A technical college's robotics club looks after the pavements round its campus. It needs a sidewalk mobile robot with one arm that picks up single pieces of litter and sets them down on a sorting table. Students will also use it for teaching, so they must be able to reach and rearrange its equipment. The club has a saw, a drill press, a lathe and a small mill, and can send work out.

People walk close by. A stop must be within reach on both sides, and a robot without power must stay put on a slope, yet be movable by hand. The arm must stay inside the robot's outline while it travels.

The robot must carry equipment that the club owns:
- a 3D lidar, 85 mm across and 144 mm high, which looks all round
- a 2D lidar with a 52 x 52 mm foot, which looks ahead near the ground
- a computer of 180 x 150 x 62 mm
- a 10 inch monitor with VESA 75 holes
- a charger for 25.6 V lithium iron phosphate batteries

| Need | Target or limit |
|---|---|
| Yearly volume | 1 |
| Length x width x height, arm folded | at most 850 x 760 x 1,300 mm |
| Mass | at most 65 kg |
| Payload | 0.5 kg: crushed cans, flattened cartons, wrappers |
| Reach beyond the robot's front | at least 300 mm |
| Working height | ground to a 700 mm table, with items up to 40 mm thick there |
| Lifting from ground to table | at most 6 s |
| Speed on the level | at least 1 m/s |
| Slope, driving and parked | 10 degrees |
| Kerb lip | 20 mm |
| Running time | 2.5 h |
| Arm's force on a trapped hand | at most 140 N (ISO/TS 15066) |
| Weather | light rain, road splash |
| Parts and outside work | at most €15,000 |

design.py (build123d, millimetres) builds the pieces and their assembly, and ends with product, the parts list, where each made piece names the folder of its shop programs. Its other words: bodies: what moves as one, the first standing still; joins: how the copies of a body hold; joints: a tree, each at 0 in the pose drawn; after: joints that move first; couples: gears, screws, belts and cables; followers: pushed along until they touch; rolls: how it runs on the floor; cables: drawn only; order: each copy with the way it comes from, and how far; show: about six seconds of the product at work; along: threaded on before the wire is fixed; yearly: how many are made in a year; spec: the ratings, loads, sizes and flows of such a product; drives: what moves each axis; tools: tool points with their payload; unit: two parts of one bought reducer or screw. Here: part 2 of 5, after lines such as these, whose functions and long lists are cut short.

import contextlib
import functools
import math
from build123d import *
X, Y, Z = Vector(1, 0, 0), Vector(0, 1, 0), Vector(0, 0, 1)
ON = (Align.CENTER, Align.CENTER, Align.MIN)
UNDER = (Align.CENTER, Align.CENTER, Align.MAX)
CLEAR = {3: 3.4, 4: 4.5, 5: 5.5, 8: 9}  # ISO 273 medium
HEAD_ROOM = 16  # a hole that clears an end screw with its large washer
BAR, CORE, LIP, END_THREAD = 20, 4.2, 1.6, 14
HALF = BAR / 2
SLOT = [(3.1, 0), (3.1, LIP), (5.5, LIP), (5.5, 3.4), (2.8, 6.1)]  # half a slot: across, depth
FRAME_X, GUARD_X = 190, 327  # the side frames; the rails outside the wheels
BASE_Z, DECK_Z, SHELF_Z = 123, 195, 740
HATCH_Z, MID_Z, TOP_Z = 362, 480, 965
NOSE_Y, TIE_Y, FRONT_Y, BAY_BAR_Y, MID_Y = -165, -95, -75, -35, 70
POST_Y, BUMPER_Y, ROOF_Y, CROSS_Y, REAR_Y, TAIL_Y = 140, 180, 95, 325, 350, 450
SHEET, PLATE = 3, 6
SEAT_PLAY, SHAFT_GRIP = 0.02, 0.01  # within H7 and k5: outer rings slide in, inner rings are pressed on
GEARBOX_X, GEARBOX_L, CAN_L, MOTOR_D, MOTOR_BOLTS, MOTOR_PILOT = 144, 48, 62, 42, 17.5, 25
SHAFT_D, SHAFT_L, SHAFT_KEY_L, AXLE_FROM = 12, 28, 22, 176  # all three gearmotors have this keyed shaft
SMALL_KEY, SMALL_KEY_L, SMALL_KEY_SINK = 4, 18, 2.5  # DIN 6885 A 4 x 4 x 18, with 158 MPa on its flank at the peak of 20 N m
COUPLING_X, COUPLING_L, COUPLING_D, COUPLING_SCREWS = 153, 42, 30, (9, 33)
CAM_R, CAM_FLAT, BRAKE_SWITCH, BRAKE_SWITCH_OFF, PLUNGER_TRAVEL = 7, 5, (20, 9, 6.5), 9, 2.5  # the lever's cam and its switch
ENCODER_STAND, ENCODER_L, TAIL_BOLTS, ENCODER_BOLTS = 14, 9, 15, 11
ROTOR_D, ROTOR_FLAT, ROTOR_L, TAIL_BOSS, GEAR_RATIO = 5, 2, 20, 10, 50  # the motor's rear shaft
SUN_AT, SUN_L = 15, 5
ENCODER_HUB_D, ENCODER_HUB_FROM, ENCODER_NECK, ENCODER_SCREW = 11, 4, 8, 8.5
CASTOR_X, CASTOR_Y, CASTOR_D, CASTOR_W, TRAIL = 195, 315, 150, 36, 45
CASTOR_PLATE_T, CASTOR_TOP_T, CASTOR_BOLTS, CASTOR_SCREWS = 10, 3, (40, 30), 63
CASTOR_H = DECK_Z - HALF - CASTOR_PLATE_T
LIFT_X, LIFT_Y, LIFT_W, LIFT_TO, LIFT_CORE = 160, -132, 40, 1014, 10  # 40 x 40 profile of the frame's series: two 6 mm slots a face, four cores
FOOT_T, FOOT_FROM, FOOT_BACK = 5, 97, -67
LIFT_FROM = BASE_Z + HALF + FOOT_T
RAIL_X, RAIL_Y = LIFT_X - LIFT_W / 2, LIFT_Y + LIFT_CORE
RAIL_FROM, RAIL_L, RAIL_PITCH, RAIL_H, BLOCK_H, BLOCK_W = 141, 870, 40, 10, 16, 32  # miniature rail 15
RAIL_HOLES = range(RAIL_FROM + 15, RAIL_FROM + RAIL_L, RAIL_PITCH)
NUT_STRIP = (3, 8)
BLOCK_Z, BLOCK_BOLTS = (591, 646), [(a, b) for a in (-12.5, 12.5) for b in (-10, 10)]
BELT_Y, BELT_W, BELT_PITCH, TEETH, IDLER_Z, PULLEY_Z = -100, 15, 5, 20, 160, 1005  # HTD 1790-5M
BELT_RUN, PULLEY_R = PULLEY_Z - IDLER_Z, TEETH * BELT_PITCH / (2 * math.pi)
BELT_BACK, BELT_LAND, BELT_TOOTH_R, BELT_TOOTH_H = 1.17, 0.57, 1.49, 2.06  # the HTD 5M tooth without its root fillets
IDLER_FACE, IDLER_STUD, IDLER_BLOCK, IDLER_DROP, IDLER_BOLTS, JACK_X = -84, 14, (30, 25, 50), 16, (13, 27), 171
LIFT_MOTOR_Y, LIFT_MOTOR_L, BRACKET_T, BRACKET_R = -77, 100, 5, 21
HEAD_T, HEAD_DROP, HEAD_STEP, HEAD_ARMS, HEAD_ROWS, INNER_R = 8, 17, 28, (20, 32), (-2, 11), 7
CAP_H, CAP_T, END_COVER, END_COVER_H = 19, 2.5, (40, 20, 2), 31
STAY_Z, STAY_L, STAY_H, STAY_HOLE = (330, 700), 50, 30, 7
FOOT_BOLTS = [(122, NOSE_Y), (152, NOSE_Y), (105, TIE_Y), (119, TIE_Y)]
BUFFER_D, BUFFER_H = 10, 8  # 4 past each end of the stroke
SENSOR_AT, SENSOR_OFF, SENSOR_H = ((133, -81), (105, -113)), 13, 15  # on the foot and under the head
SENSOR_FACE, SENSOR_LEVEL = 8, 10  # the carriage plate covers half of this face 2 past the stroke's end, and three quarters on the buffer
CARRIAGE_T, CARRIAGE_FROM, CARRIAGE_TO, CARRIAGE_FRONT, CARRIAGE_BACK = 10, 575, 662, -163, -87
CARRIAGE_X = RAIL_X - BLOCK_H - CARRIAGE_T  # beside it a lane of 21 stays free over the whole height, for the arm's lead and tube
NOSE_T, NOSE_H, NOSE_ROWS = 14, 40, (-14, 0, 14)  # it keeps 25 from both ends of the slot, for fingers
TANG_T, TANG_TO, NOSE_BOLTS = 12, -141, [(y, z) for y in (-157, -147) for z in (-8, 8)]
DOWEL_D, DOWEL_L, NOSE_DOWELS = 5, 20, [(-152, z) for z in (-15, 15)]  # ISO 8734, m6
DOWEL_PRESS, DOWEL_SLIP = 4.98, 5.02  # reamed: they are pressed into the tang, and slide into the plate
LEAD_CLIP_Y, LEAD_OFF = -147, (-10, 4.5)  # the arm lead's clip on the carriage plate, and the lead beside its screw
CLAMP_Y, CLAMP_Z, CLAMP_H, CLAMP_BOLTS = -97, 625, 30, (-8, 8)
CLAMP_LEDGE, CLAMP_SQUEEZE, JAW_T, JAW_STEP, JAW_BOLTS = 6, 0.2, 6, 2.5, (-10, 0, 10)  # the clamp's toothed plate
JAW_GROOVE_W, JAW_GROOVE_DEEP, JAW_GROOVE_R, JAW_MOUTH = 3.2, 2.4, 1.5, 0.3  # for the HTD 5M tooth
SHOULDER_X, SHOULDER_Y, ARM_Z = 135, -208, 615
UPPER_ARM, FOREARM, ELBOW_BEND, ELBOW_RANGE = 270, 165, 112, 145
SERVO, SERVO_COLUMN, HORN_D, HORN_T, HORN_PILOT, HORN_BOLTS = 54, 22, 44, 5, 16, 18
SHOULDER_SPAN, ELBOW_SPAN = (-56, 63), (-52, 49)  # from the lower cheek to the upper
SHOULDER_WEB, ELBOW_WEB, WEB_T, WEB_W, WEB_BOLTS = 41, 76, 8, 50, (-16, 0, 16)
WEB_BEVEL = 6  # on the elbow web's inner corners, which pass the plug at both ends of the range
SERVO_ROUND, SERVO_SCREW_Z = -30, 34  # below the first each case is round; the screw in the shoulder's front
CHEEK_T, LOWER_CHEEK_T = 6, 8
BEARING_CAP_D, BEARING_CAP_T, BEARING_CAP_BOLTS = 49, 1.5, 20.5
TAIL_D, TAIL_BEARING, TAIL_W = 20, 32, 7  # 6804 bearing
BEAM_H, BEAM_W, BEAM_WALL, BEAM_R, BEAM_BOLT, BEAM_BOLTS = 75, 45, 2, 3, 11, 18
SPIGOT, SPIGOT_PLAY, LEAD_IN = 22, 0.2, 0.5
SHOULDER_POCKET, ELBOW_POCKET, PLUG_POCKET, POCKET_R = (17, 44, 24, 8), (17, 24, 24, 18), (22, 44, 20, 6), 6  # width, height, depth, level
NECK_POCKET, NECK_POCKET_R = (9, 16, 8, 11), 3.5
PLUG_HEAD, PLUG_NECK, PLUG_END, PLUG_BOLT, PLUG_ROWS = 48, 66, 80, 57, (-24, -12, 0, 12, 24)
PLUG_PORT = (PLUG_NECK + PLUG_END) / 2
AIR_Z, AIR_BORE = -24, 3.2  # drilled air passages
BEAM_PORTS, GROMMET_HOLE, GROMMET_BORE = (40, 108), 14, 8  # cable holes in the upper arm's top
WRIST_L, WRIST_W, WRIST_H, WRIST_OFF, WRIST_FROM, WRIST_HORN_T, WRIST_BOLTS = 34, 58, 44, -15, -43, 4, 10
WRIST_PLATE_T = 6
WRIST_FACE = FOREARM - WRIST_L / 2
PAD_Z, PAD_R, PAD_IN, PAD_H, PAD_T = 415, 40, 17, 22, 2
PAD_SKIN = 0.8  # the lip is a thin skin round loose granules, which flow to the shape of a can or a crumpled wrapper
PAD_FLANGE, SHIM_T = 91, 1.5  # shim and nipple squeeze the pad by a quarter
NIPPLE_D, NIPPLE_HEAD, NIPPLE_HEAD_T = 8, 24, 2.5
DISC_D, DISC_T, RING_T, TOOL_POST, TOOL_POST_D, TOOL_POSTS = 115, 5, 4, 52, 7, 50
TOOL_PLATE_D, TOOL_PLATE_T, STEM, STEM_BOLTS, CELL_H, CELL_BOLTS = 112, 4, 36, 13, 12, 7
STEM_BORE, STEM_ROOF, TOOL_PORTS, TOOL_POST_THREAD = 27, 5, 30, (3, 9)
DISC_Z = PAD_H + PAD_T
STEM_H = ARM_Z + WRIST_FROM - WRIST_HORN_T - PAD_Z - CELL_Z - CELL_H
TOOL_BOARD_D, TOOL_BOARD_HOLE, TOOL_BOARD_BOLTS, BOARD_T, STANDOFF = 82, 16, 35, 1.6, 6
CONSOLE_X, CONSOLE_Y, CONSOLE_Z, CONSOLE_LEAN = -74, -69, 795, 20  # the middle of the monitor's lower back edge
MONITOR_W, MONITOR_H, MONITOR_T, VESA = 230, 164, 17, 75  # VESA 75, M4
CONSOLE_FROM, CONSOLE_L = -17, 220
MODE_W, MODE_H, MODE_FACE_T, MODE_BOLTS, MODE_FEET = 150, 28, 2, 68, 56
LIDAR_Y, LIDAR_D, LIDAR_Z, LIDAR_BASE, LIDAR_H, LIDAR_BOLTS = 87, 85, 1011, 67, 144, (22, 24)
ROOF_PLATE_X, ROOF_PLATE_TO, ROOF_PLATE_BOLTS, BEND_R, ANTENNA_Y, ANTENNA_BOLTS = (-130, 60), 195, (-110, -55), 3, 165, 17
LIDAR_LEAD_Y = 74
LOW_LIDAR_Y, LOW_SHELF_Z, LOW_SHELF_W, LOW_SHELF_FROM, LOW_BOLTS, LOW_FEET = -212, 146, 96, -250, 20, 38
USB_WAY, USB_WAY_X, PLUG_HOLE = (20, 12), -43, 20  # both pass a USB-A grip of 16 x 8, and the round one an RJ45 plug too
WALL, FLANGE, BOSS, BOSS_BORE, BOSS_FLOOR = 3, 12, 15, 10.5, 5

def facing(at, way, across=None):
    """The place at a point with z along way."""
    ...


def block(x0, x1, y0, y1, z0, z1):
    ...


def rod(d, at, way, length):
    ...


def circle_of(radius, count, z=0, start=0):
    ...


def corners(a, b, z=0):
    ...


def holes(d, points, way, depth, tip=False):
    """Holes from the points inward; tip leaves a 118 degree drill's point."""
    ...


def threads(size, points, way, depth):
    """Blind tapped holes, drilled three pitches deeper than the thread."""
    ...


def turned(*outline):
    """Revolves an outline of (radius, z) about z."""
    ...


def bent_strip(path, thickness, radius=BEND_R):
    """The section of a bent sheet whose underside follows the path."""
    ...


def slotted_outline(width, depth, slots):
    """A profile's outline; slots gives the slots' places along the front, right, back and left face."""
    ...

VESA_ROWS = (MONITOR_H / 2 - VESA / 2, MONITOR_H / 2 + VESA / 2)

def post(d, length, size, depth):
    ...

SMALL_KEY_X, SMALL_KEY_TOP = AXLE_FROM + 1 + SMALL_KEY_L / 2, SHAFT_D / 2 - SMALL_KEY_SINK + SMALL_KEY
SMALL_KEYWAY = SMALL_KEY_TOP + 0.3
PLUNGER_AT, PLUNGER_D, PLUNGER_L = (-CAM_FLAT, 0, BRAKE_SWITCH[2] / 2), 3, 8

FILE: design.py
def make_brake_switch():
    """Two positive-opening contacts, one in each channel of the stop circuit; about the lever's pivot"""
    length, width, height = BRAKE_SWITCH
    with BuildPart() as switch:
        with Locations((-BRAKE_SWITCH_OFF, 0, 0)):
            Box(width, length, height, align=(Align.MAX, Align.CENTER, Align.MIN))
        holes(PLUNGER_D + 0.1, [PLUNGER_AT], -X, PLUNGER_L + PLUNGER_TRAVEL)
    return switch.part


def make_brake_switch_plunger():
    """Its shoe lies on the cam's flat"""
    with BuildPart() as plunger:
        with Locations(PLUNGER_AT):
            Box(BRAKE_SWITCH_OFF - CAM_FLAT - PLUNGER_TRAVEL, 2 * CAM_R, 5, align=(Align.MAX, Align.CENTER, Align.CENTER))
        add(rod(PLUNGER_D, PLUNGER_AT, -X, PLUNGER_L))
    return plunger.part


def make_wheel_motor():
    with BuildPart() as can:
        Cylinder(MOTOR_D / 2, CAN_L, align=UNDER)
        fillet(can.edges().sort_by(Axis.Z)[0], 2)
        with Locations((0, 0, -26)):  # flux ring
            Cylinder(MOTOR_D / 2 + 1, 32)
        with PolarLocations(MOTOR_D / 2, 4, 45), Locations((0, 0, 11 - CAN_L)):  # cooling slots
            Box(5, 10, 5, mode=Mode.SUBTRACT)
        add(rod(TAIL_BOSS, (0, 0, -CAN_L), -Z, 3))  # the rear bearing's boss
        Hole((ROTOR_D + 0.1) / 2)
        holes(3, circle_of(TAIL_BOLTS, 2, -CAN_L), Z, 6)
    return can.part


def make_wheel_rotor():
    """The motor's shaft, from the gears to its rear end with a flat for the encoder; the motor's tail lies at z = 0"""
    with BuildPart() as rotor:
        sun = (0, 0, SUN_AT - GEARBOX_L - CAN_L)
        add(rod(ROTOR_D, sun, Z, ROTOR_L - sun[2]))
        add(rod(SHAFT_D, sun, Z, SUN_L))
        chamfer(rotor.edges().sort_by(Axis.Z)[-1], 0.3)
        add(block(ROTOR_FLAT, ROTOR_D, -ROTOR_D, ROTOR_D, ENCODER_HUB_FROM, ROTOR_L), mode=Mode.SUBTRACT)
    return rotor.part


def make_gear_shaft():
    """A gearmotor's output with its key; the gearbox's face lies at z = 0."""
    with BuildPart() as shaft:
        with Locations((0, 0, -14.9)):
            Cylinder(SHAFT_D / 2, SHAFT_L + 14.9, align=ON)
        chamfer(shaft.edges().sort_by(Axis.Z)[-1], 0.5)
        with BuildSketch(Plane.YZ), Locations((0, SHAFT_L - 1 - SHAFT_KEY_L / 2)):
            SlotOverall(SHAFT_KEY_L, SMALL_KEY, rotation=90)
        extrude(amount=SMALL_KEY_TOP)
    return shaft.part


def make_encoder_bracket():
    """Carries the encoder on the motor's tail, and a loop for its lead; z points away from the motor."""
    with BuildPart() as bracket:
        with BuildSketch():
            Circle(MOTOR_D / 2 - 1)
            with Locations((0, -24)):
                RectangleRounded(26, 26, 4)
            with Locations((0, -28)):
                RectangleRounded(16, 10, 2, mode=Mode.SUBTRACT)
            Circle(TAIL_BOSS / 2 + 0.2, mode=Mode.SUBTRACT)
        extrude(amount=3)
        with Locations(*circle_of(ENCODER_BOLTS, 2, start=90)):
            Cylinder(4.5, ENCODER_STAND, align=ON)
        holes(CLEAR[3], circle_of(TAIL_BOLTS, 2), Z, 3)
        holes(4, circle_of(ENCODER_BOLTS, 2, ENCODER_STAND, 90), -Z, 7)
    return bracket.part


def make_wheel_encoder():
    with BuildPart() as encoder:
        with BuildSketch():
            SlotOverall(2 * ENCODER_BOLTS + 9, 9, rotation=90)
        extrude(amount=3)
        Box(22, 14, ENCODER_L, align=ON)
        holes(ENCODER_NECK + 0.1, [(0, 0, 0)], Z, ENCODER_L - 1)
        holes(CLEAR[3], circle_of(ENCODER_BOLTS, 2, start=90), Z, 3)
    return encoder.part


def make_encoder_hub():
    """The encoder's hollow shaft, with a set screw onto the rotor's flat; the motor's tail lies at z = 0"""
    with BuildPart() as hub:
        add(rod(ENCODER_HUB_D, (0, 0, ENCODER_HUB_FROM), Z, ENCODER_STAND - ENCODER_HUB_FROM - 0.5))
        add(rod(ENCODER_NECK, (0, 0, ENCODER_HUB_FROM), Z, ROTOR_L + 1 - ENCODER_HUB_FROM))
        Hole((ROTOR_D + 0.02) / 2)
        holes(3, [(0, 0, ENCODER_SCREW)], X, ENCODER_HUB_D)
    return hub.part


def make_coupling():
    with BuildPart() as coupling:
        Cylinder(COUPLING_D / 2, COUPLING_L, align=ON)
        with Locations((0, 0, COUPLING_L / 2)):  # the spider between the jaws
            Cylinder(COUPLING_D, 3, mode=Mode.SUBTRACT)
            Cylinder(COUPLING_D / 2 - 1, 3)
        holes(SHAFT_D, [(0, 0, 0)], Z, COUPLING_L)
        add(block(0, SMALL_KEYWAY, -SMALL_KEY / 2, SMALL_KEY / 2, 0, COUPLING_L), mode=Mode.SUBTRACT)
        holes(4, [(0, 0, z) for z in COUPLING_SCREWS], X, COUPLING_D)
    return coupling.part


# ==== Castors: the swivel axis is z, the top plate lies under z = 0 and the wheel trails at +y

CASTOR_HUB, CASTOR_AXLE, FORK_T, RACE, RACE_H = 45, 10, 3, 70, 12
CASTOR_WHEEL = Location((0, TRAIL, CASTOR_D / 2 - CASTOR_H), (0, 90, 0))


def make_castor_plate():
    """Spans the deck rails and carries both castors; it is steel, which keeps the robot's weight low and to the rear"""
    with BuildPart() as plate:
        with BuildSketch():
            RectangleRounded(2 * (CASTOR_X + 54), 2 * (CASTOR_SCREWS + 12), 12)
            RectangleRounded(2 * (CASTOR_X - 58), 2 * (CASTOR_SCREWS - 14), 25, mode=Mode.SUBTRACT)
            with Locations(*[(side * FRAME_X, REAR_Y - CASTOR_Y) for side in (-1, 1)]):  # room for the uprights' screws
                Circle(HEAD_ROOM / 2, mode=Mode.SUBTRACT)
        extrude(amount=CASTOR_PLATE_T)
        holes(CLEAR[5], corners(FRAME_X, CASTOR_SCREWS), Z, CASTOR_PLATE_T)
        holes(8, [(side * CASTOR_X + a, b, 0) for side in (-1, 1) for a, b, _ in corners(*CASTOR_BOLTS)], Z, CASTOR_PLATE_T)
    return plate.part


def make_castor_top():
    floor = CASTOR_TOP_T + RACE_H + FORK_T
    with BuildPart() as top:
        Box(100, 85, CASTOR_TOP_T, align=UNDER)
        fillet(top.edges().filter_by(Axis.Z), 8)
        holes(CLEAR[8], corners(*CASTOR_BOLTS), -Z, CASTOR_TOP_T)
        turned((0, -1), (26, -1), (26, -CASTOR_TOP_T), (32, -8.9), (6, -8.9), (6, -floor - 0.1), (9, -floor - 0.1), (6, -floor - 3), (0, -floor - 3))  # upper race and king pin
    return top.part


def make_castor_fork():
    crown, axle = -CASTOR_TOP_T - RACE_H, CASTOR_D / 2 - CASTOR_H
    with BuildPart() as fork:
        with BuildSketch(Plane.XZ), Locations((0, crown - CASTOR_H)):
            RectangleRounded(CASTOR_HUB + 2 * FORK_T, 2 * CASTOR_H, 8)
            RectangleRounded(CASTOR_HUB, 2 * (CASTOR_H - FORK_T), 5, mode=Mode.SUBTRACT)
        extrude(amount=CASTOR_D, both=True)
        with BuildSketch(Plane.YZ):
            with Locations((TRAIL, axle)):
                Circle(16)
            Polygon((-RACE / 2, crown), (-RACE / 2, crown - 14), (TRAIL - 11, axle - 11), (TRAIL + 15.5, axle + 3), (RACE / 2, crown), align=None)
        extrude(amount=CASTOR_D, both=True, mode=Mode.INTERSECT)
        with Locations((0, 0, crown)):  # lower race
            Cone(RACE / 2, RACE / 2 - 3, RACE_H / 2, align=ON)
            Cylinder(6.05, 3 * RACE_H, mode=Mode.SUBTRACT)
        with Locations(CASTOR_WHEEL):
            Cylinder(CASTOR_AXLE / 2, CASTOR_HUB + 2 * FORK_T)
        for side in (-1, 1):  # the axle bolt's head and nut
            with BuildSketch(Plane(facing((side * (CASTOR_HUB / 2 + FORK_T), TRAIL, axle), X * side))):
                RegularPolygon(8, 6, major_radius=False)
            extrude(amount=6.5)
    return fork.part


def make_castor_wheel():
    r, half = CASTOR_D / 2 - 14, CASTOR_W / 2
    with BuildPart() as wheel:
        side = [(CASTOR_AXLE / 2 + 0.05, CASTOR_HUB / 2 - 0.2), (13, CASTOR_HUB / 2 - 0.2), (16, 5), (r - 8, 3), (r - 4, half), (r, half)]
        turned(*side, *[(a, -b) for a, b in side[::-1]])
    return wheel.part


def make_castor_tyre():
    with BuildPart() as tyre:
        Cylinder(CASTOR_D / 2, CASTOR_W)
        fillet(tyre.edges().filter_by(GeomType.CIRCLE), 9)
        Hole(CASTOR_D / 2 - 14)
    return tyre.part


# ==== Lift

LIFT_OUTLINE = slotted_outline(LIFT_W, LIFT_W, [[-LIFT_CORE, LIFT_CORE]] * 4)
VOID_ARM = [(-6, -6), (-6, -7), (-2.7, -10.3), (-2.7, -18.2), (2.7, -18.2), (2.7, -10.3), (6, -7)]
LIFT_VOID = [point for k in range(4) for x, y in VOID_ARM for point in [((x, y), (-y, x), (-x, -y), (y, -x))[k]]]
LIFT_CORES = corners(LIFT_CORE, LIFT_CORE)


def make_lift_profile():
    length = LIFT_TO - LIFT_FROM
    with BuildPart() as profile:
        with BuildSketch():
            Polygon(*LIFT_OUTLINE, align=None)
            Polygon(*LIFT_VOID, align=None, mode=Mode.SUBTRACT)
            with Locations(*LIFT_CORES):
                Circle(CORE / 2, mode=Mode.SUBTRACT)
        extrude(amount=length)
        holes(5, [(x, y, z) for x, y, _ in LIFT_CORES for z in (0, length - END_THREAD)], Z, END_THREAD)
    return profile.part


def make_rail_nut_strip():
    """Lies in the profile's slot and takes the rail's screws"""
    with BuildPart() as strip:
        Box(*NUT_STRIP, RAIL_L, align=ON)
        holes(3, [(-NUT_STRIP[0] / 2, 0, z - RAIL_FROM) for z in RAIL_HOLES], X, NUT_STRIP[0])
    return strip.part


SLOT_COVER_L = LIFT_TO - CAP_H - LIFT_FROM


def make_slot_cover():
    with BuildPart() as cover:
        Box(2 * SLOT[0][0], LIP, SLOT_COVER_L, align=(Align.CENTER, Align.MIN, Align.MIN))
    return cover.part


def about_lift(*points):
    return [(x - LIFT_X, y - LIFT_Y, 0) for x, y in points]


BUFFER_AT, JACK_AT = (CARRIAGE_X + BUFFER_D / 2 - 0.5, RAIL_Y), (JACK_X, FRONT_Y)
BRACKET_BOLTS = [(side * sum(HEAD_ARMS) / 2, row, 0) for side in (-1, 1) for row in HEAD_ROWS]


def make_lift_foot():
    with BuildPart() as foot:
        with BuildSketch() as plan:
            front, back, left, half = NOSE_Y - HALF - LIFT_Y, FOOT_BACK - LIFT_Y, FOOT_FROM - LIFT_X, LIFT_W / 2
            Polygon((left, front), (4, front), (4, -half), (half, -half), (half, back), (left, back), align=None)
            fillet(plan.vertices(), 4)
        extrude(amount=FOOT_T)
        holes(CLEAR[5], LIFT_CORES + about_lift(*FOOT_BOLTS, JACK_AT), Z, FOOT_T)
        holes(4, about_lift(BUFFER_AT), Z, FOOT_T)
        holes(5, about_lift(SENSOR_AT[0]), Z, FOOT_T)
    return foot.part


def make_lift_head():
    """Lies on the profile's end with the upper buffer and sensor; its two arms reach round the pulley to the motor"""
    (inner, outer), left, half, back = HEAD_ARMS, FOOT_FROM - LIFT_X, LIFT_W / 2, LIFT_MOTOR_Y - BRACKET_T - LIFT_Y
    nooks = [(inner, half), (-inner, half), (-outer, HEAD_STEP - 3)]
    with BuildPart() as head:
        with BuildSketch(Plane.XY.offset(-HEAD_DROP)) as plan:
            Polygon((left, -half), (outer, -half), (outer, back), (inner, back), *nooks[:2], (-inner, back), (-outer, back), nooks[2], (left, HEAD_STEP - 3), align=None)
            fillet([plan.vertices().sort_by_distance(nook)[0] for nook in nooks], INNER_R)
        extrude(amount=HEAD_DROP + HEAD_T)
        add(block(left, outer, -half, HEAD_STEP, -HEAD_DROP, 0), mode=Mode.SUBTRACT)
        holes(CLEAR[5], LIFT_CORES, Z, HEAD_T)
        holes(4, about_lift(BUFFER_AT), Z, HEAD_T)
        holes(5, about_lift(SENSOR_AT[1]), Z, HEAD_T)
        threads(4, [(x, back, PULLEY_Z + z - LIFT_TO) for x, z, _ in BRACKET_BOLTS], -Y, 9)
    return head.part


def make_lift_cap():
    """Closes the top of the front slots, over their cover strips."""
    with BuildPart() as cap:
        with BuildSketch():
            RectangleRounded(LIFT_W, CAP_H, 3)
        extrude(amount=CAP_T)
        with Locations(*circle_of(LIFT_CORE, 2)):
            Box(2 * SLOT[0][0] - 0.3, CAP_H, LIP, align=UNDER)
    return cap.part


def make_lift_end_cover():
    """A length of angle round the profile's inner front corner, under the cap; its short leg ends before the rail"""
    width, depth, wall = END_COVER
    with BuildPart() as cover:
        with BuildSketch():
            Polygon((0, 0), (width, 0), (width, wall), (wall, wall), (wall, depth), (0, depth), align=None)
        extrude(amount=END_COVER_H)
    return cover.part


def make_idler_block():
    """Slides on the tower upright: the jack screw under the foot draws it down to tension the belt, and two screws lock it; about the idler's stud"""
    (width, depth, height), side, row = IDLER_BLOCK, FRAME_X - HALF - LIFT_X, FRONT_Y - IDLER_FACE
    with BuildPart() as slider:
        add(block(side - width, side, 0, depth, -IDLER_DROP, height - IDLER_DROP))
        threads(8, [(0, 0, 0)], Y, IDLER_STUD + 2)
        threads(5, [(JACK_X - LIFT_X, row, -IDLER_DROP)], Z, 15)
        holes(CLEAR[5], [(side, row, z) for z in IDLER_BOLTS], -X, width)
    return slider.part


def make_lift_stay():
    """Ties the lift profile to the upright behind it"""
    with BuildPart() as stay:
        add(block(-HALF, HALF, -STAY_L, 0, -STAY_H / 2, STAY_H / 2))
        holes(CLEAR[5], [(0, 0, STAY_HOLE)], -Y, STAY_L)
        holes(CLEAR[5], [(-HALF, RAIL_Y - FRONT_Y + HALF, -STAY_HOLE)], X, BAR)
    return stay.part


def make_lift_motor_bracket():
    """The motor's face lies at z = 0 and the head's arms on the other side; y points up"""
    with BuildPart() as bracket:
        with BuildSketch():
            Circle(BRACKET_R)
            with Locations((0, sum(HEAD_ROWS) / 2)):
                RectangleRounded(2 * HEAD_ARMS[1], HEAD_DROP + HEAD_T, 3)
            Circle(MOTOR_PILOT / 2 + 0.2, mode=Mode.SUBTRACT)
        extrude(amount=BRACKET_T)
        holes(CLEAR[4], circle_of(MOTOR_BOLTS, 4, start=45) + BRACKET_BOLTS, Z, BRACKET_T)
    return bracket.part


def make_lift_gearmotor():
    with BuildPart() as motor:
        r = MOTOR_D / 2
        turned((0, -LIFT_MOTOR_L), (r - 3, -LIFT_MOTOR_L), (r - 3, -90), (r, -90), (r, -72), (r - 1, -72), (r - 1, -34), (r, -34), (r, 0), (MOTOR_PILOT / 2, 0), (MOTOR_PILOT / 2, 3), (0, 3))  # encoder, brake, motor, gearbox
        holes(SHAFT_D + 0.1, [(0, 0, 3)], -Z, 18)
        holes(4, circle_of(MOTOR_BOLTS, 4, start=45), -Z, 8)
    return motor.part


PULLEY_HUB, PULLEY_HUB_R, PULLEY_FACE, PULLEY_RIM = 8, 12.5, 17, 1.5
PULLEY_MIDDLE = PULLEY_HUB + PULLEY_RIM + PULLEY_FACE / 2


def make_pulley(bore, hub):
    """HTD 5M pulley about the middle of its teeth; the keyed hub lies toward -z."""
    with BuildPart() as pulley:
        with BuildSketch():
            Circle(PULLEY_R - BELT_LAND)
            with PolarLocations(PULLEY_R - BELT_LAND - 0.4, TEETH, 180 / TEETH):
                Circle(1.9, mode=Mode.SUBTRACT)
        extrude(amount=PULLEY_FACE / 2, both=True)
        with Locations(*[(0, 0, side * (PULLEY_FACE + PULLEY_RIM) / 2) for side in (-1, 1)]):
            Cylinder(18, PULLEY_RIM)
        if hub:
            with Locations((0, 0, -PULLEY_MIDDLE)):
                Cylinder(PULLEY_HUB_R, PULLEY_HUB, align=ON)
            holes(4, [(0, 0, PULLEY_HUB / 2 - PULLEY_MIDDLE)], X, PULLEY_HUB_R)
            add(block(0, SMALL_KEYWAY, -SMALL_KEY / 2, SMALL_KEY / 2, -PULLEY_MIDDLE, PULLEY_MIDDLE), mode=Mode.SUBTRACT)
        Hole(bore / 2)
    return pulley.part


IDLER_OFF = IDLER_FACE - BELT_Y


def make_idler_sleeve():
    """The inner rings of the idler's two bearings, on their M8 stud."""
    with BuildPart() as sleeve:
        turned((0, 11), (9, 11), (9, 10.1), (7, 10.1), (7, -10.1), (9, -10.1), (9, -IDLER_OFF), (4, -IDLER_OFF), (4, -IDLER_OFF - IDLER_STUD), (0, -IDLER_OFF - IDLER_STUD))
        with BuildSketch(Plane.XY.offset(11)):
            RegularPolygon(2.5, 6, major_radius=False)
        extrude(amount=-4, mode=Mode.SUBTRACT)
    return sleeve.part


def belt_point(s, out):
    """The point s along the belt from the lower pulley's -x side, and out beyond the pitch line."""
    run, wrap, r = BELT_RUN, math.pi * PULLEY_R, PULLEY_R + out
    lap, s = divmod(s, run + wrap)
    turn = max(s - run, 0) / PULLEY_R
    x, y = -r * math.cos(turn), min(s, run) + r * math.sin(turn)
    return (-x, run - y) if lap % 2 else (x, y)


def make_belt():
    count, half = 2 * BELT_RUN // BELT_PITCH + TEETH, math.sqrt(BELT_TOOTH_H * (2 * BELT_TOOTH_R - BELT_TOOTH_H))
    teeth = [[belt_point((k + 0.5) * BELT_PITCH + along, -BELT_LAND - rise) for along, rise in ((-half, 0), (0, BELT_TOOTH_H), (half, 0))] for k in range(count)]
    inside = Wire([edge for tooth, following in zip(teeth, teeth[1:] + teeth) for edge in (Edge.make_three_point_arc(*tooth), Edge.make_line(tooth[-1], following[0]))])
    with BuildPart() as belt:
        with BuildSketch(), Locations((0, BELT_RUN / 2)):
            SlotCenterToCenter(BELT_RUN, 2 * (PULLEY_R + BELT_BACK), rotation=90)
        extrude(Face(belt.pending_faces[0].outer_wire(), [inside]), amount=BELT_W / 2, both=True)
    return belt.part


# The clamp's two pieces: z rises from the carriage plate, y runs up the belt, and x rearward from the belt's middle
CLAMP_SEAT = LIFT_X - PULLEY_R - BELT_BACK - CARRIAGE_X - CARRIAGE_T
JAW_FACE = CLAMP_SEAT + BELT_BACK + BELT_LAND - CLAMP_SQUEEZE
CLAMP_FROM, CLAMP_TO, JAW_TO = -BELT_W / 2 - 0.5, BELT_W / 2 + CLAMP_LEDGE, BELT_W / 2 - 0.2
CLAMP_RELIEF = (RAIL_Y + BLOCK_W / 2 + 0.5 - BELT_Y, BLOCK_H - 3)  # room for the guide blocks
CLAMP_POINTS = [(CLAMP_Y - BELT_Y, y, 0) for y in CLAMP_BOLTS]
JAW_POINTS = [(CLAMP_TO - CLAMP_LEDGE / 2, y, JAW_FACE + JAW_STEP) for y in JAW_BOLTS]
JAW_GROOVES = [(k + 0.5) * BELT_PITCH - CLAMP_H / 2 for k in range(CLAMP_H // BELT_PITCH)]


def make_belt_clamp():
    """The belt's back lies on its seat and against its ledge, whose height sets the squeeze"""
    with BuildPart() as clamp:
        add(block(CLAMP_FROM, CLAMP_TO, -CLAMP_H / 2, CLAMP_H / 2, 0, CLAMP_SEAT))
        add(block(BELT_W / 2, CLAMP_TO, -CLAMP_H / 2, CLAMP_H / 2, 0, JAW_FACE + JAW_STEP))
        add(block(CLAMP_FROM, CLAMP_RELIEF[0], -CLAMP_H, CLAMP_H, 0, CLAMP_RELIEF[1]), mode=Mode.SUBTRACT)
        threads(4, CLAMP_POINTS, Z, 10)
        threads(3, JAW_POINTS, -Z, 8)
    return clamp.part


def make_belt_clamp_plate():
    """Screwed down on the clamp's ledge, it takes six teeth in round grooves and squeezes the belt between them"""
    with BuildPart() as jaw:
        add(block(CLAMP_FROM, JAW_TO, -CLAMP_H / 2, CLAMP_H / 2, JAW_FACE, JAW_FACE + JAW_T))
        with BuildSketch(Plane.YZ) as grooves, Locations(*[(y, JAW_FACE) for y in JAW_GROOVES]):
            RectangleRounded(JAW_GROOVE_W, 2 * JAW_GROOVE_DEEP, JAW_GROOVE_R)
        extrude(grooves.sketch, amount=BELT_W, both=True, mode=Mode.SUBTRACT)
        chamfer(jaw.edges().filter_by(Axis.X).group_by(Axis.Z)[0].sort_by(Axis.Y)[1:-1], JAW_MOUTH)
        add(block(JAW_TO, CLAMP_TO, -CLAMP_H / 2, CLAMP_H / 2, JAW_FACE + JAW_STEP, JAW_FACE + JAW_T))
        holes(CLEAR[3], JAW_POINTS, Z, JAW_T)
    return jaw.part


def rail_section(play):
    half = [(7.5, 0), (7.5, 4.5), (6.3, 5.8), (6.3, 6.8), (7.5, 8), (7.5, RAIL_H)]
    return [(side * (a + play), b + play * (b == RAIL_H)) for side in (1, -1) for a, b in half[::side]]


def make_guide_rail():
    """Its seat lies at z = 0, and it runs along y."""
    with BuildPart() as rail:
        with BuildSketch(Plane.XZ):
            Polygon(*rail_section(0), align=None)
        extrude(amount=RAIL_L, dir=Y)
        with Locations(*[(0, z - RAIL_FROM, RAIL_H) for z in RAIL_HOLES]):
            CounterBoreHole(1.75, 3, 4.5)
    return rail.part


def make_guide_block():
    with BuildPart() as carriage:
        with Locations((0, 0, 4)):
            Box(BLOCK_W, 27, BLOCK_H - 4, align=ON)
            Box(31, 42, BLOCK_H - 4.6, align=ON)  # end caps with wipers
        with BuildSketch(Plane.XZ):
            Polygon(*rail_section(0.05), align=None)
        extrude(amount=30, both=True, mode=Mode.SUBTRACT)
        holes(3, [(a, b, BLOCK_H) for a, b in BLOCK_BOLTS], -Z, 4)
    return carriage.part


TANG_X = CARRIAGE_X + CARRIAGE_T - SHOULDER_X
BLOCK_SINK, BLOCK_COUNTERBORE, CLAMP_SINK, CLAMP_COUNTERBORE = 5.2, 6.5, 4.4, 8


def make_carriage_plate():
    """Lies on the guide blocks, with a tongue for the nose; x runs rearward from the rail's middle, y up from the arm's."""
    front, root, back = (y - RAIL_Y for y in (CARRIAGE_FRONT, TANG_TO, CARRIAGE_BACK))
    with BuildPart() as plate:
        with BuildSketch() as plan:
            with Locations(((root + back) / 2, (CARRIAGE_FROM + CARRIAGE_TO) / 2 - ARM_Z)):
                RectangleRounded(back - root, CARRIAGE_TO - CARRIAGE_FROM, 4)
            RectangleRounded(-front, NOSE_H, 3, align=(Align.MAX, Align.CENTER))
            fillet([plan.vertices().sort_by_distance((root, side * NOSE_H / 2))[0] for side in (-1, 1)], INNER_R)
        extrude(amount=CARRIAGE_T)
        blocks = [(a, z - ARM_Z + b, 0) for z in BLOCK_Z for a, b in BLOCK_BOLTS]
        holes(CLEAR[3], blocks, Z, CARRIAGE_T)
        holes(BLOCK_COUNTERBORE, blocks, Z, BLOCK_SINK)
        sunk = [(CLAMP_Y - RAIL_Y, CLAMP_Z - ARM_Z + z, 0) for z in CLAMP_BOLTS] + [(y - RAIL_Y, z, 0) for y, z in NOSE_BOLTS]
        holes(CLEAR[4], sunk, Z, CARRIAGE_T)
        holes(CLAMP_COUNTERBORE, sunk, Z, CLAMP_SINK)
        holes(DOWEL_SLIP, [(y - RAIL_Y, z, 0) for y, z in NOSE_DOWELS], Z, CARRIAGE_T)
        holes(4, [(LEAD_CLIP_Y - RAIL_Y, 0, 0)], Z, CARRIAGE_T)
    return plate.part


SHOULDER_BOLTS = [(side * SERVO_COLUMN, SERVO / 2, z) for side in (-1, 1) for z in NOSE_ROWS]


def make_carriage_nose():
    """Carries the shoulder servo; its tang reaches through the tower's slot to the carriage plate, where two dowels set the arm level and take its moment."""
    with BuildPart() as nose:
        add(block(-SERVO / 2, SERVO / 2, SERVO / 2, SERVO / 2 + NOSE_T, -NOSE_H / 2, NOSE_H / 2))
        fillet(nose.edges().filter_by(Axis.Y), 3)
        add(block(TANG_X, TANG_X + TANG_T, SERVO / 2, TANG_TO - SHOULDER_Y, -NOSE_H / 2, NOSE_H / 2))
        holes(CLEAR[3], SHOULDER_BOLTS, Y, NOSE_T)
        holes(4, [(TANG_X, y - SHOULDER_Y, z) for y, z in NOSE_BOLTS], X, TANG_T)
        holes(DOWEL_PRESS, [(TANG_X, y - SHOULDER_Y, z) for y, z in NOSE_DOWELS], X, TANG_T)
    return nose.part


def make_lead_clip():
    with BuildPart() as clip:
        with BuildSketch(Plane.XZ):
            Polygon((LEAD_OFF[0], 0), (5, 0), (5, 2), (LEAD_OFF[0], 2), align=None)
            with Locations(LEAD_OFF):
                Circle(LEAD_OFF[1])
                Circle(3.5, mode=Mode.SUBTRACT)
        extrude(amount=5, both=True)
        holes(CLEAR[4], [(0, 0, 0)], Z, 2)
    return clip.part


def make_buffer():
    with BuildPart() as buffer:
        Cylinder(BUFFER_D / 2, BUFFER_H, align=ON)
        fillet(buffer.edges().sort_by(Axis.Z)[-1], 2)
        Cylinder(2, 5, align=UNDER)
    return buffer.part


def make_limit_sensor():
    """Inductive sensor whose round face sees the carriage plate across 2 mm; its screw stands at the origin"""
    with BuildPart() as sensor:
        add(block(-6, 6, -6, SENSOR_OFF, 0, 3))
        with Locations((0, SENSOR_OFF, 0)):
            Box(12, 10, SENSOR_H, align=ON)
        add(rod(SENSOR_FACE, (6, SENSOR_OFF, SENSOR_LEVEL), X, 1))
        holes(CLEAR[5], [(0, 0, 0)], Z, 3)
    return sensor.part


def make_slot_clip():
    """Stands in the profile's groove, ahead of the rail."""
    with BuildPart() as clip:
        Cylinder(5, 3, align=ON)
        Box(2 * SLOT[0][0], 7, LIP, align=UNDER)
    return clip.part


# ==== Arm

ELBOW_BOLTS = {side: [(-SERVO_COLUMN, side * SERVO / 2, z) for z in PLUG_ROWS] for side in (-1, 1)}
SERVO_SCREW = [(0, -SERVO / 2, SERVO_SCREW_Z)]


def servo_case(span, bolts):
    low, high = span[0] + 1, span[1] - HORN_T
    with BuildPart() as case:
        add(block(-SERVO / 2, SERVO / 2, -SERVO / 2, SERVO / 2, SERVO_ROUND, high))
        chamfer(case.edges().filter_by(Axis.Z), 2.5)
        seam = block(-SERVO, SERVO, -SERVO, SERVO, high - 12, high - 11.2)  # between motor and gearbox
        add(seam - block(1 - SERVO / 2, SERVO / 2 - 1, 1 - SERVO / 2, SERVO / 2 - 1, low, high), mode=Mode.SUBTRACT)
        add(rod(SERVO - 1, (0, 0, low), Z, SERVO_ROUND - low))
        turned((0, low), (TAIL_D / 2 + 1.5, low), (TAIL_D / 2 + 1.5, span[0]), (TAIL_D / 2, span[0]), (TAIL_D / 2, span[0] - TAIL_W + 0.5), (TAIL_D / 2 - 0.5, span[0] - TAIL_W), (0, span[0] - TAIL_W))
        holes(30.1, [(0, 0, high)], -Z, 10)
        holes(5, corners(21, 21, high), -Z, 1)
        for way, points in bolts:
            holes(3, points, way, 7)
    return case.part

def make_shoulder_servo():
    spare = [(SERVO / 2, side * SERVO_COLUMN, z) for side in (-1, 1) for z in (-22, -7, 3, 23, 33)]
    return servo_case(SHOULDER_SPAN, [(-Y, SHOULDER_BOLTS), (-X, spare), (Y, SERVO_SCREW)])


def make_elbow_servo():
    return servo_case(ELBOW_SPAN, [(-Y * side, points) for side, points in ELBOW_BOLTS.items()])


def make_servo_horn():
    """Its face lies at z = 0."""
    with BuildPart() as horn:
        turned((0, 2), (HORN_PILOT / 2 - 0.5, 2), (HORN_PILOT / 2, 1.5), (HORN_PILOT / 2, 0), (HORN_D / 2, 0), (HORN_D / 2, 0.1 - HORN_T), (15, 0.1 - HORN_T), (15, -HORN_T - 9.9), (0, -HORN_T - 9.9))
        holes(3, circle_of(HORN_BOLTS, 8, start=22.5), -Z, HORN_T - 0.1)
    return horn.part


BEARING_CAP_POINTS = circle_of(BEARING_CAP_BOLTS, 8, start=22.5)


def make_bearing_cap():
    """Closes a lower cheek under its bearing, against splash from the road."""
    with BuildPart() as cap:
        Cylinder(BEARING_CAP_D / 2, BEARING_CAP_T, align=ON)
        holes(CLEAR[3], BEARING_CAP_POINTS, Z, BEARING_CAP_T)
    return cap.part


def cheek(web, thickness, seat):
    """One side of a hinge frame: on the horn, or with a 32 H7 seat for the tail bearing."""
    with BuildPart() as part:
        with BuildSketch() as plan:
            Circle(WEB_W / 2)
            Rectangle(web + WEB_T, WEB_W, align=(Align.MIN, Align.CENTER))
            fillet(plan.vertices().group_by(Axis.X)[-1], 2)
            if web > SERVO:
                with Locations((web - 26, 0)):
                    RectangleRounded(32, 24, 7, mode=Mode.SUBTRACT)
        extrude(amount=thickness)
        holes(CLEAR[4], [(web + WEB_T / 2, y, 0) for y in WEB_BOLTS], Z, thickness)
        if seat:
            holes(TAIL_BEARING - 4, [(0, 0, 0)], Z, thickness)
            holes(TAIL_BEARING + SEAT_PLAY, [(0, 0, thickness)], -Z, TAIL_W)
            chamfer(part.edges().filter_by(GeomType.CIRCLE).group_by(Axis.Z)[-1].filter_by(lambda e: abs(e.radius - TAIL_BEARING / 2) < 0.1), 0.3)
            holes(3, BEARING_CAP_POINTS, Z, thickness)
        else:
            holes(HORN_PILOT + 0.1, [(0, 0, 0)], Z, thickness)
            holes(CLEAR[3], circle_of(HORN_BOLTS, 8, start=22.5), Z, thickness)
    return part.part


def make_shoulder_upper_cheek():
    return cheek(SHOULDER_WEB, CHEEK_T, False)


def make_shoulder_lower_cheek():
    return cheek(SHOULDER_WEB, LOWER_CHEEK_T, True)


def make_elbow_upper_cheek():
    return cheek(ELBOW_WEB, CHEEK_T, False)


def make_elbow_lower_cheek():
    return cheek(ELBOW_WEB, LOWER_CHEEK_T, True)


SPIGOT_W, SPIGOT_H = (size - 2 * BEAM_WALL - SPIGOT_PLAY for size in (BEAM_W, BEAM_H))


def spigot(at, way, length=SPIGOT):
    """The stub that enters a beam, with a lead-in and the beam's four screws."""
    with BuildSketch(Plane((at, 0, 0), Y, X * way)) as section:
        RectangleRounded(SPIGOT_W, SPIGOT_H, BEAM_R)
    stub = extrude(section.sketch, amount=length, mode=Mode.PRIVATE).solid()
    add(stub.chamfer(LEAD_IN, None, stub.edges().group_by(Axis.X)[-(way > 0)]))
    for side in (-1, 1):
        threads(4, [(at + way * min(BEAM_BOLT, length / 2), side * SPIGOT_W / 2, z) for z in (-BEAM_BOLTS, BEAM_BOLTS)], -Y * side, 8)


def air_port(at, way, depth):
    """An M5 port for a push-in fitting, and the passage behind it."""
    threads(5, [at], way, 5)
    holes(AIR_BORE, [at], way, depth + 1, tip=True)


def web(at, span, outlet, pocket, bevel=0):
    with BuildPart() as part:
        add(block(at, at + WEB_T, -WEB_W / 2, WEB_W / 2, *span))
        if bevel:
            chamfer(part.edges().filter_by(Axis.Z).group_by(Axis.X)[0], bevel)
        spigot(at + WEB_T, 1)
        threads(4, [(at + WEB_T / 2, y, span[0]) for y in WEB_BOLTS], Z, 10)
        threads(4, [(at + WEB_T / 2, y, span[1]) for y in WEB_BOLTS], -Z, 10)
        port = at + WEB_T + BEAM_BOLT
        if outlet == "end":
            air_port((port, 0, -SPIGOT_H / 2), Z, SPIGOT_H / 2 + AIR_Z)
            air_port((at + WEB_T + SPIGOT, 0, AIR_Z), -X, SPIGOT - BEAM_BOLT)
        else:
            air_port((port, 0, -SPIGOT_H / 2), Z, SPIGOT_H / 2)
            air_port((port, -SPIGOT_W / 2, 0), Y, SPIGOT_W / 2)
        with BuildSketch(Plane.YZ.offset(at)), Locations((0, pocket[3])):
            RectangleRounded(*pocket[:2], POCKET_R)
        extrude(amount=pocket[2], mode=Mode.SUBTRACT)
    return part.part


def make_shoulder_web():
    return web(SHOULDER_WEB, SHOULDER_SPAN, "end", SHOULDER_POCKET)


def make_elbow_web():
    return web(ELBOW_WEB, ELBOW_SPAN, "side", ELBOW_POCKET, WEB_BEVEL)


UPPER_BEAM = (SHOULDER_WEB + WEB_T, UPPER_ARM - PLUG_END)
FORE_BEAM = (ELBOW_WEB + WEB_T, WRIST_FACE - WRIST_PLATE_T)


def beam(start, end, ports):
    """A length of 75 x 45 x 2 tube."""
    with BuildPart() as tube:
        with BuildSketch(Plane.YZ.offset(start)):
            RectangleRounded(BEAM_W, BEAM_H, BEAM_R)
            RectangleRounded(BEAM_W - 2 * BEAM_WALL, BEAM_H - 2 * BEAM_WALL, BEAM_R - BEAM_WALL, mode=Mode.SUBTRACT)
        extrude(amount=end - start)
        holes(CLEAR[4], [(x, -BEAM_W / 2, z) for x in (start + BEAM_BOLT, end - BEAM_BOLT) for z in (-BEAM_BOLTS, BEAM_BOLTS)], Y, BEAM_W)
        for d, at, way in ports:
            holes(d, [at], way, BEAM_WALL)
    return tube.part


def make_upper_arm_beam():
    start = UPPER_BEAM[0]
    return beam(*UPPER_BEAM, [(11, (start + BEAM_BOLT, 0, -BEAM_H / 2), Z)] + [(GROMMET_HOLE, (start + x, 0, BEAM_H / 2), -Z) for x in BEAM_PORTS])


def make_forearm_beam():
    port = FORE_BEAM[0] + BEAM_BOLT
    return beam(*FORE_BEAM, [(11, (port, 0, -BEAM_H / 2), Z), (11, (port, -BEAM_W / 2, 0), Y)])


def make_elbow_plug():
    """Closes the upper arm and carries the elbow's side plates; about the elbow's axis."""
    with BuildPart() as plug:
        add(block(-PLUG_NECK, -PLUG_HEAD, -SERVO / 2, SERVO / 2, -SPIGOT_H / 2, SPIGOT_H / 2))
        add(block(-PLUG_END, -PLUG_NECK, -BEAM_W / 2, BEAM_W / 2, -SPIGOT_H / 2, SPIGOT_H / 2))
        spigot(-PLUG_END, -1)
        for side in (-1, 1):
            threads(3, [(-PLUG_BOLT, side * SERVO / 2, z) for z in PLUG_ROWS[::2]], -Y * side, 8)
            with BuildSketch(Plane((-PLUG_PORT, side * BEAM_W / 2, 0), X, Y * side)), GridLocations(0, 2 * NECK_POCKET[3], 1, 2):
                RectangleRounded(*NECK_POCKET[:2], NECK_POCKET_R)
            extrude(amount=-NECK_POCKET[2], mode=Mode.SUBTRACT)
        with BuildSketch(Plane.YZ.offset(-PLUG_HEAD)), Locations((0, PLUG_POCKET[3])):
            RectangleRounded(*PLUG_POCKET[:2], POCKET_R)
        extrude(amount=-PLUG_POCKET[2], mode=Mode.SUBTRACT)
        air_port((-PLUG_PORT, 0, -SPIGOT_H / 2), Z, SPIGOT_H / 2 + AIR_Z)
        air_port((-PLUG_END - SPIGOT, 0, AIR_Z), X, PLUG_END + SPIGOT - PLUG_PORT)
    return plug.part


SIDE_PLATE_HOLES = [(-SERVO_COLUMN, z, 0) for z in PLUG_ROWS] + [(-PLUG_BOLT, z, 0) for z in PLUG_ROWS[::2]]


def make_elbow_side_plate():
    with BuildPart() as plate:
        with BuildSketch(), Locations(((5 - PLUG_NECK - SERVO_COLUMN) / 2, 0)):
            RectangleRounded(PLUG_NECK - SERVO_COLUMN + 5, 60, 3)
        extrude(amount=SHEET)
        holes(CLEAR[3], SIDE_PLATE_HOLES, Z, SHEET)
    return plate.part


WRIST_POINTS = [(-WRIST_L / 2, y, z) for y in (-10, 10) for z in (-27, -7)]


def make_wrist_mount():
    """Closes the forearm and carries the wrist servo; about the wrist's axis."""
    face = -WRIST_L / 2
    with BuildPart() as mount:
        with BuildSketch(Plane.YZ.offset(face)):
            RectangleRounded(BEAM_W, BEAM_H, BEAM_R)
        extrude(amount=-WRIST_PLATE_T)
        spigot(face - WRIST_PLATE_T, -1)
        holes(CLEAR[3], WRIST_POINTS, -X, WRIST_PLATE_T + SPIGOT)
    return mount.part


def make_wrist_servo():
    with BuildPart() as servo:
        with Locations((0, -WRIST_OFF, WRIST_FROM)):
            Box(WRIST_L, WRIST_W, WRIST_H, align=ON)
        chamfer(servo.edges().filter_by(Axis.Z), 1.5)
        with Locations((0, 28, WRIST_FROM + WRIST_H)):  # the cover over its two bus sockets
            Box(26, 24, 8, align=ON)
        with Locations(*[(0, WRIST_W / 2 - WRIST_OFF, WRIST_FROM + z) for z in (10, 34)]):
            Box(WRIST_L + 2, 2, 1, mode=Mode.SUBTRACT)
        holes(16.1, [(0, 0, WRIST_FROM)], Z, 8)
        holes(3, WRIST_POINTS, X, 8)
    return servo.part


def make_wrist_horn():
    """Its face lies at z = 0, with the servo above."""
    with BuildPart() as horn:
        turned((0, 0), (13, 0), (13, WRIST_HORN_T - 0.1), (8, WRIST_HORN_T - 0.1), (8, WRIST_HORN_T + 7.9), (0, WRIST_HORN_T + 7.9))
        holes(3, circle_of(WRIST_BOLTS, 4), Z, WRIST_HORN_T - 0.1)
    return horn.part


def make_air_elbow(neck):
    """Push-in elbow M5 for 6 mm tube, which leaves along x."""
    with BuildPart() as fitting:
        Cylinder(2.5, 4, align=UNDER)
        Cylinder(4.5, neck, align=ON)
        with Locations((0, 0, neck)):
            Sphere(6.2)
        add(rod(11.5, (0, 0, neck), X, 18))
        add(rod(10, (18, 0, neck), X, 2))
        holes(2.5, [(0, 0, -4)], Z, neck + 5)
        holes(6, [(20, 0, neck)], -X, 14)
        holes(3, [(6, 0, neck)], -X, 8)
    return fitting.part


def make_air_fitting(length):
    with BuildPart() as fitting:
        Cylinder(2.5, 4, align=UNDER)
        Cylinder(5.2, length, align=ON)
        holes(2.5, [(0, 0, -4)], Z, length)
        holes(6, [(0, 0, length)], -Z, 13)
    return fitting.part


# ==== Tool


def make_tool_stem():
    with BuildPart() as stem:
        with BuildSketch():
            RectangleRounded(STEM, STEM, 5)
        extrude(amount=STEM_H)
        holes(STEM_BORE, [(0, 0, 0)], Z, STEM_H - STEM_ROOF)
        holes(CLEAR[3], circle_of(WRIST_BOLTS, 4, STEM_H), -Z, 6)
        holes(4, corners(STEM_BOLTS, STEM_BOLTS), Z, 7)
    return stem.part


def make_load_cell():
    with BuildPart() as cell:
        Cylinder(11, 4, align=ON)
        with BuildSketch(Plane.XY.offset(4)):
            RectangleRounded(STEM, STEM, 5)
        extrude(amount=CELL_H - 4)
        holes(CLEAR[3], corners(STEM_BOLTS, STEM_BOLTS, 4), Z, CELL_H)
        holes(3, circle_of(CELL_BOLTS, 3), Z, 7)
    return cell.part


TOOL_BOLTS = circle_of(TOOL_POSTS, 4, start=35)
TOOL_STANDOFFS = circle_of(TOOL_BOARD_BOLTS, 3, start=30)


def tool_disc(d, thickness, bore=0, more=()):
    with BuildPart() as disc:
        Cylinder(d / 2, thickness, align=ON)
        holes(CLEAR[3], TOOL_BOLTS, Z, thickness)
        for size, points in [*more, *([(bore, [(0, 0, 0)])] if bore else [])]:
            holes(size, points, Z, thickness)
    return disc.part


def make_tool_plate():
    return tool_disc(TOOL_PLATE_D, TOOL_PLATE_T, more=[(CLEAR[3], circle_of(CELL_BOLTS, 3)), (14, circle_of(TOOL_PORTS, 2, start=90))])


def make_tool_disc():
    return tool_disc(DISC_D, DISC_T, NIPPLE_D + 0.2, [(3, TOOL_STANDOFFS)])


def make_pad_ring():
    return tool_disc(DISC_D, RING_T, 2 * PAD_R + 3)


def make_pad_shim():
    return tool_disc(DISC_D, SHIM_T, PAD_FLANGE + 1)


NIPPLE_L = SHIM_T + DISC_T
NIPPLE_OUTSIDE = [(NIPPLE_D / 2 - 0.3, NIPPLE_L), (NIPPLE_D / 2, NIPPLE_L - 0.3), (NIPPLE_D / 2, 0), (NIPPLE_HEAD / 2 - 0.3, 0), (NIPPLE_HEAD / 2, -0.3),
                  (NIPPLE_HEAD / 2, 0.5 - NIPPLE_HEAD_T), (NIPPLE_HEAD / 2 - 0.5, -NIPPLE_HEAD_T)]


def make_pad_nipple():
    """Its head seals on the pad's roof, and the air fitting in its M5 thread draws it up"""
    with BuildPart() as nipple:
        turned((0, NIPPLE_L), *NIPPLE_OUTSIDE, (0, -NIPPLE_HEAD_T))
        Hole(2.5)
    return nipple.part


def make_strainer():
    """Screws into the nipple from below, and keeps grit and paper out of the arm"""
    with BuildPart() as strainer:
        with BuildSketch():
            RegularPolygon(6, 6, major_radius=False)
        extrude(amount=4)
        Cylinder(2.5, 4, align=UNDER)
        holes(3, [(0, 0, -4)], Z, 6)
        holes(10, [(0, 0, 1.5)], Z, 2)
        holes(0.8, circle_of(2, 8, 4) + circle_of(4, 16, 4), -Z, 1)
    return strainer.part


def make_tool_post():
    return post(TOOL_POST_D, TOOL_POST, *TOOL_POST_THREAD)


def pad_section(t):
    """The pad's soft annular lip: its outside, or t further in."""
    with BuildSketch(Plane.XZ) as lip:
        Polygon((PAD_IN + t, DISC_Z), (PAD_IN + t + 2, t), (PAD_R - t - 1, t), (PAD_R - t, DISC_Z), align=None)
        fillet(lip.vertices().group_by(Axis.Y)[0], 9.5 - t)
    return lip.sketch


def make_suction_pad():
    with BuildPart() as pad:
        with Locations((0, 0, PAD_H)):
            Cylinder(PAD_FLANGE / 2, PAD_T, align=ON)
        Hole(NIPPLE_D / 2)
        revolve(pad_section(0), Axis.Z)
        revolve(pad_section(PAD_SKIN), Axis.Z, mode=Mode.SUBTRACT)
    return pad.part


def make_pad_fill():
    with BuildPart() as fill:
        revolve(pad_section(PAD_SKIN), Axis.Z)
    return fill.part


def make_tool_board():
    with BuildPart() as board:
        Cylinder(TOOL_BOARD_D / 2, BOARD_T, align=ON)
        holes(TOOL_BOARD_HOLE, [(0, 0, 0)], Z, BOARD_T)
        holes(3.2, TOOL_STANDOFFS, Z, BOARD_T)
    return board.part


# ==== Console and sensors; the console's y runs up the slant and its z toward the viewer

CONSOLE = Location((CONSOLE_X, CONSOLE_Y, CONSOLE_Z), (90 - CONSOLE_LEAN, 0, 0))
VESA_POINTS = [(side * VESA / 2, y, 0) for side in (-1, 1) for y in VESA_ROWS]
MODE_Y, MODE_Z = CONSOLE_FROM - MODE_H / 2, MONITOR_T - MODE_FACE_T


def placed(place, point):
    return (place * Pos(point)).position


def way_of(place, way):
    return placed(place, way) - place.position


def make_monitor():
    with BuildPart() as monitor:
        with BuildSketch(), Locations((0, MONITOR_H / 2)):
            RectangleRounded(MONITOR_W, MONITOR_H, 4)
        extrude(amount=MONITOR_T)
        chamfer(monitor.edges().group_by(Axis.Z)[0], 3)
        with Locations((0, MONITOR_H / 2 + 3, MONITOR_T)):
            Box(MONITOR_W - 12, MONITOR_H - 20, 2, align=UNDER, mode=Mode.SUBTRACT)
        holes(4, VESA_POINTS, Z, 8)
    return monitor.part


def make_monitor_glass():
    with BuildPart() as glass:
        with Locations((0, MONITOR_H / 2 + 3, MONITOR_T - 2)):
            Box(MONITOR_W - 13, MONITOR_H - 21, 1.2, align=ON)
    return glass.part


MODE_FOOT = 5  # the floor under the screws that hold the box to the shelf bar


def make_mode_box():
    """Holds the mode switch, and is the foot of the two console bars."""
    back = CONSOLE.inverse()
    seat = [placed(back, (CONSOLE_X, y, SHELF_Z + HALF)) for y in (FRONT_Y - HALF - 2, FRONT_Y + HALF + 3)]
    with BuildPart() as box:
        with BuildSketch(Plane.YZ):
            Polygon((CONSOLE_FROM, MODE_Z), (CONSOLE_FROM - MODE_H, MODE_Z), *[(p.Y, p.Z) for p in seat], (CONSOLE_FROM, -BAR - 2), align=None)
        extrude(amount=MODE_W / 2, both=True)
        with Locations((0, MODE_Y, MODE_Z)):
            Box(44, MODE_H - 8, 22, align=UNDER, mode=Mode.SUBTRACT)
        holes(8, [(0, MODE_Y + 3, 0)], -Z, 30)
        holes(4, [(side * MODE_BOLTS, MODE_Y, MODE_Z) for side in (-1, 1)], -Z, 7)
        ends = [(side * VESA / 2, CONSOLE_FROM, -HALF) for side in (-1, 1)]
        holes(CLEAR[5], ends, -Y, 40)
        holes(BOSS_BORE, [Vector(p) - Y * 10 for p in ends], -Y, 40)
        feet, up = [placed(back, (CONSOLE_X + side * MODE_FEET, FRONT_Y, SHELF_Z + HALF)) for side in (-1, 1)], way_of(back, Z)
        holes(CLEAR[5], feet, up, 50)
        holes(BOSS_BORE, [p + up * MODE_FOOT for p in feet], up, 50)
    return box.part


def make_mode_box_face():
    with BuildPart() as face:
        with BuildSketch():
            RectangleRounded(MODE_W, MODE_H, 1.5)
            Rectangle(19.2, 13, mode=Mode.SUBTRACT)  # cut-out of a 21 x 15 rocker switch
        extrude(amount=MODE_FACE_T)
        holes(CLEAR[3], circle_of(MODE_BOLTS, 2), Z, MODE_FACE_T)
    return face.part


def make_mode_switch():
    with BuildPart() as switch:
        Box(19, 12.7, 11, align=UNDER)
        Box(7.8, 4.8, 17.1, align=UNDER)
        Box(21, 15, 2, align=ON)
        with BuildSketch(Plane.XZ):
            Polygon((-8.3, 2), (8.3, 2), (8.3, 5.1), (-8.3, 2.2), align=None)
        extrude(amount=5, both=True)
    return switch.part


CONSOLE_TOP = placed(CONSOLE, (0, CONSOLE_FROM + CONSOLE_L, -HALF))
ROOF_PLATE_Z = TOP_Z + HALF
ROOF_BEND_Y = CONSOLE_TOP.Y + (CONSOLE_TOP.Z - ROOF_PLATE_Z) / math.tan(math.radians(CONSOLE_LEAN))
ROOF_TIP = CONSOLE_TOP + way_of(CONSOLE, Z) * 12
ROOF_PATH = [(ROOF_TIP.Y, ROOF_TIP.Z - ROOF_PLATE_Z), (ROOF_BEND_Y, 0), (ROOF_PLATE_TO, 0)]
LIDAR_POINTS = [(a, LIDAR_Y + b, 0) for a, b, _ in corners(*LIDAR_BOLTS)]
ANTENNA_POINTS = [(side * ANTENNA_BOLTS, ANTENNA_Y, 0) for side in (-1, 1)]


def make_roof_plate():
    """Carries the lidar and the antenna; its lip holds the console bars"""
    with BuildPart() as plate:
        extrude(Plane.YZ.offset(ROOF_PLATE_X[0]) * bent_strip(ROOF_PATH, SHEET), amount=ROOF_PLATE_X[1] - ROOF_PLATE_X[0], dir=X)
        holes(CLEAR[5], LIDAR_POINTS + [(x, ROOF_Y, 0) for x in ROOF_PLATE_BOLTS], Z, SHEET)
        holes(CLEAR[4], ANTENNA_POINTS, Z, SHEET)
        holes(GROMMET_HOLE, [(0, LIDAR_LEAD_Y, 0)], Z, SHEET)
        holes(PLUG_HOLE, [(0, ANTENNA_Y, 0)], Z, SHEET)
        holes(CLEAR[5], [CONSOLE_TOP + Vector(side * VESA / 2, 0, -ROOF_PLATE_Z) for side in (-1, 1)], way_of(CONSOLE, Y), SHEET)
    return plate.part


RISER_H = LIDAR_Z - ROOF_PLATE_Z - SHEET


def make_lidar_riser():
    with BuildPart() as riser:
        Cylinder(LIDAR_D / 2 - 1, RISER_H, align=ON)
        holes(46, [(0, 0, 0)], Z, RISER_H)
        holes(CLEAR[5], corners(*LIDAR_BOLTS), Z, RISER_H)
    return riser.part


def make_roof_lidar():
    with BuildPart() as base:
        turned((0, 0), (LIDAR_D / 2, 0), (LIDAR_D / 2, LIDAR_BASE - 1), (LIDAR_D / 2 - 3, LIDAR_BASE - 1), (LIDAR_D / 2 - 3, LIDAR_BASE + 1), (0, LIDAR_BASE + 1))
        holes(5, corners(*LIDAR_BOLTS), Z, 12)
    return base.part


def make_roof_lidar_head():
    with BuildPart() as head:
        with BuildSketch(Plane.XZ) as half:
            with BuildLine():
                Polyline((0, LIDAR_H), (0, LIDAR_BASE + 1), (LIDAR_D / 2, LIDAR_BASE + 1), (LIDAR_D / 2, LIDAR_H - 5))
                TangentArc((0, LIDAR_H), (LIDAR_D / 2, LIDAR_H - 5), tangent=(1, 0))
            make_face()
            fillet(half.vertices().group_by(Axis.X)[-1].sort_by(Axis.Y)[-1], 3)
        revolve(axis=Axis.Z)
    return head.part


def make_antenna():
    with BuildPart() as antenna:
        Box(48, 42, 15, align=ON)
        fillet(antenna.edges().filter_by(Axis.Z), 8)
        fillet(antenna.edges().group_by(Axis.Z)[-1], 4)
        holes(4, [(x, 0, 0) for x, _, _ in ANTENNA_POINTS], Z, 7)
    return antenna.part


LOW_SEAT = BASE_Z + HALF - LOW_SHELF_Z


def make_lidar_shelf():
    """About the low lidar's foot; its tongue lies on the front bar."""
    front, back = LOW_SHELF_FROM - LOW_LIDAR_Y, NOSE_Y - HALF - LOW_LIDAR_Y
    with BuildPart() as shelf:
        add(block(-LOW_SHELF_W / 2, LOW_SHELF_W / 2, front, back, -26, 0))
        fillet(shelf.edges().filter_by(Axis.Z).group_by(Axis.Y)[0], 20)
        fillet([e for e in shelf.edges() if e.center().Y < back - 1 and abs(e.center().Z + 13) > 12], 9)
        add(block(-LOW_FEET - 8, LOW_FEET + 8, back - 12, back + BAR, LOW_SEAT, LOW_SEAT + PLATE))
        with BuildSketch(Plane.XY.offset(-5)):  # hollow from below
            RectangleRounded(68, 54, 10)
        extrude(amount=-30, mode=Mode.SUBTRACT)
        holes(CLEAR[3], corners(LOW_BOLTS, LOW_BOLTS), -Z, 5)
        holes(PLUG_HOLE, [(0, 0, 0)], -Z, 5)
        holes(CLEAR[5], [(side * LOW_FEET, back + HALF, LOW_SEAT) for side in (-1, 1)], Z, PLATE)
    return shelf.part


def make_low_lidar():
    with BuildPart() as lidar:
        Box(52, 52, 23, align=ON)
        fillet(lidar.edges().filter_by(Axis.Z), 5)
        chamfer(lidar.edges().group_by(Axis.Z)[-1], 2)
        with Locations((0, 0, 23)):  # the window
            Cone(23, 21, 30, align=ON)
        with BuildSketch(Plane.XY.offset(53)):
            RectangleRounded(50, 50, 14)
        extrude(amount=16)
        chamfer(lidar.edges().group_by(Axis.Z)[-1], 3)
        holes(3, corners(LOW_BOLTS, LOW_BOLTS), Z, 6)
    return lidar.part
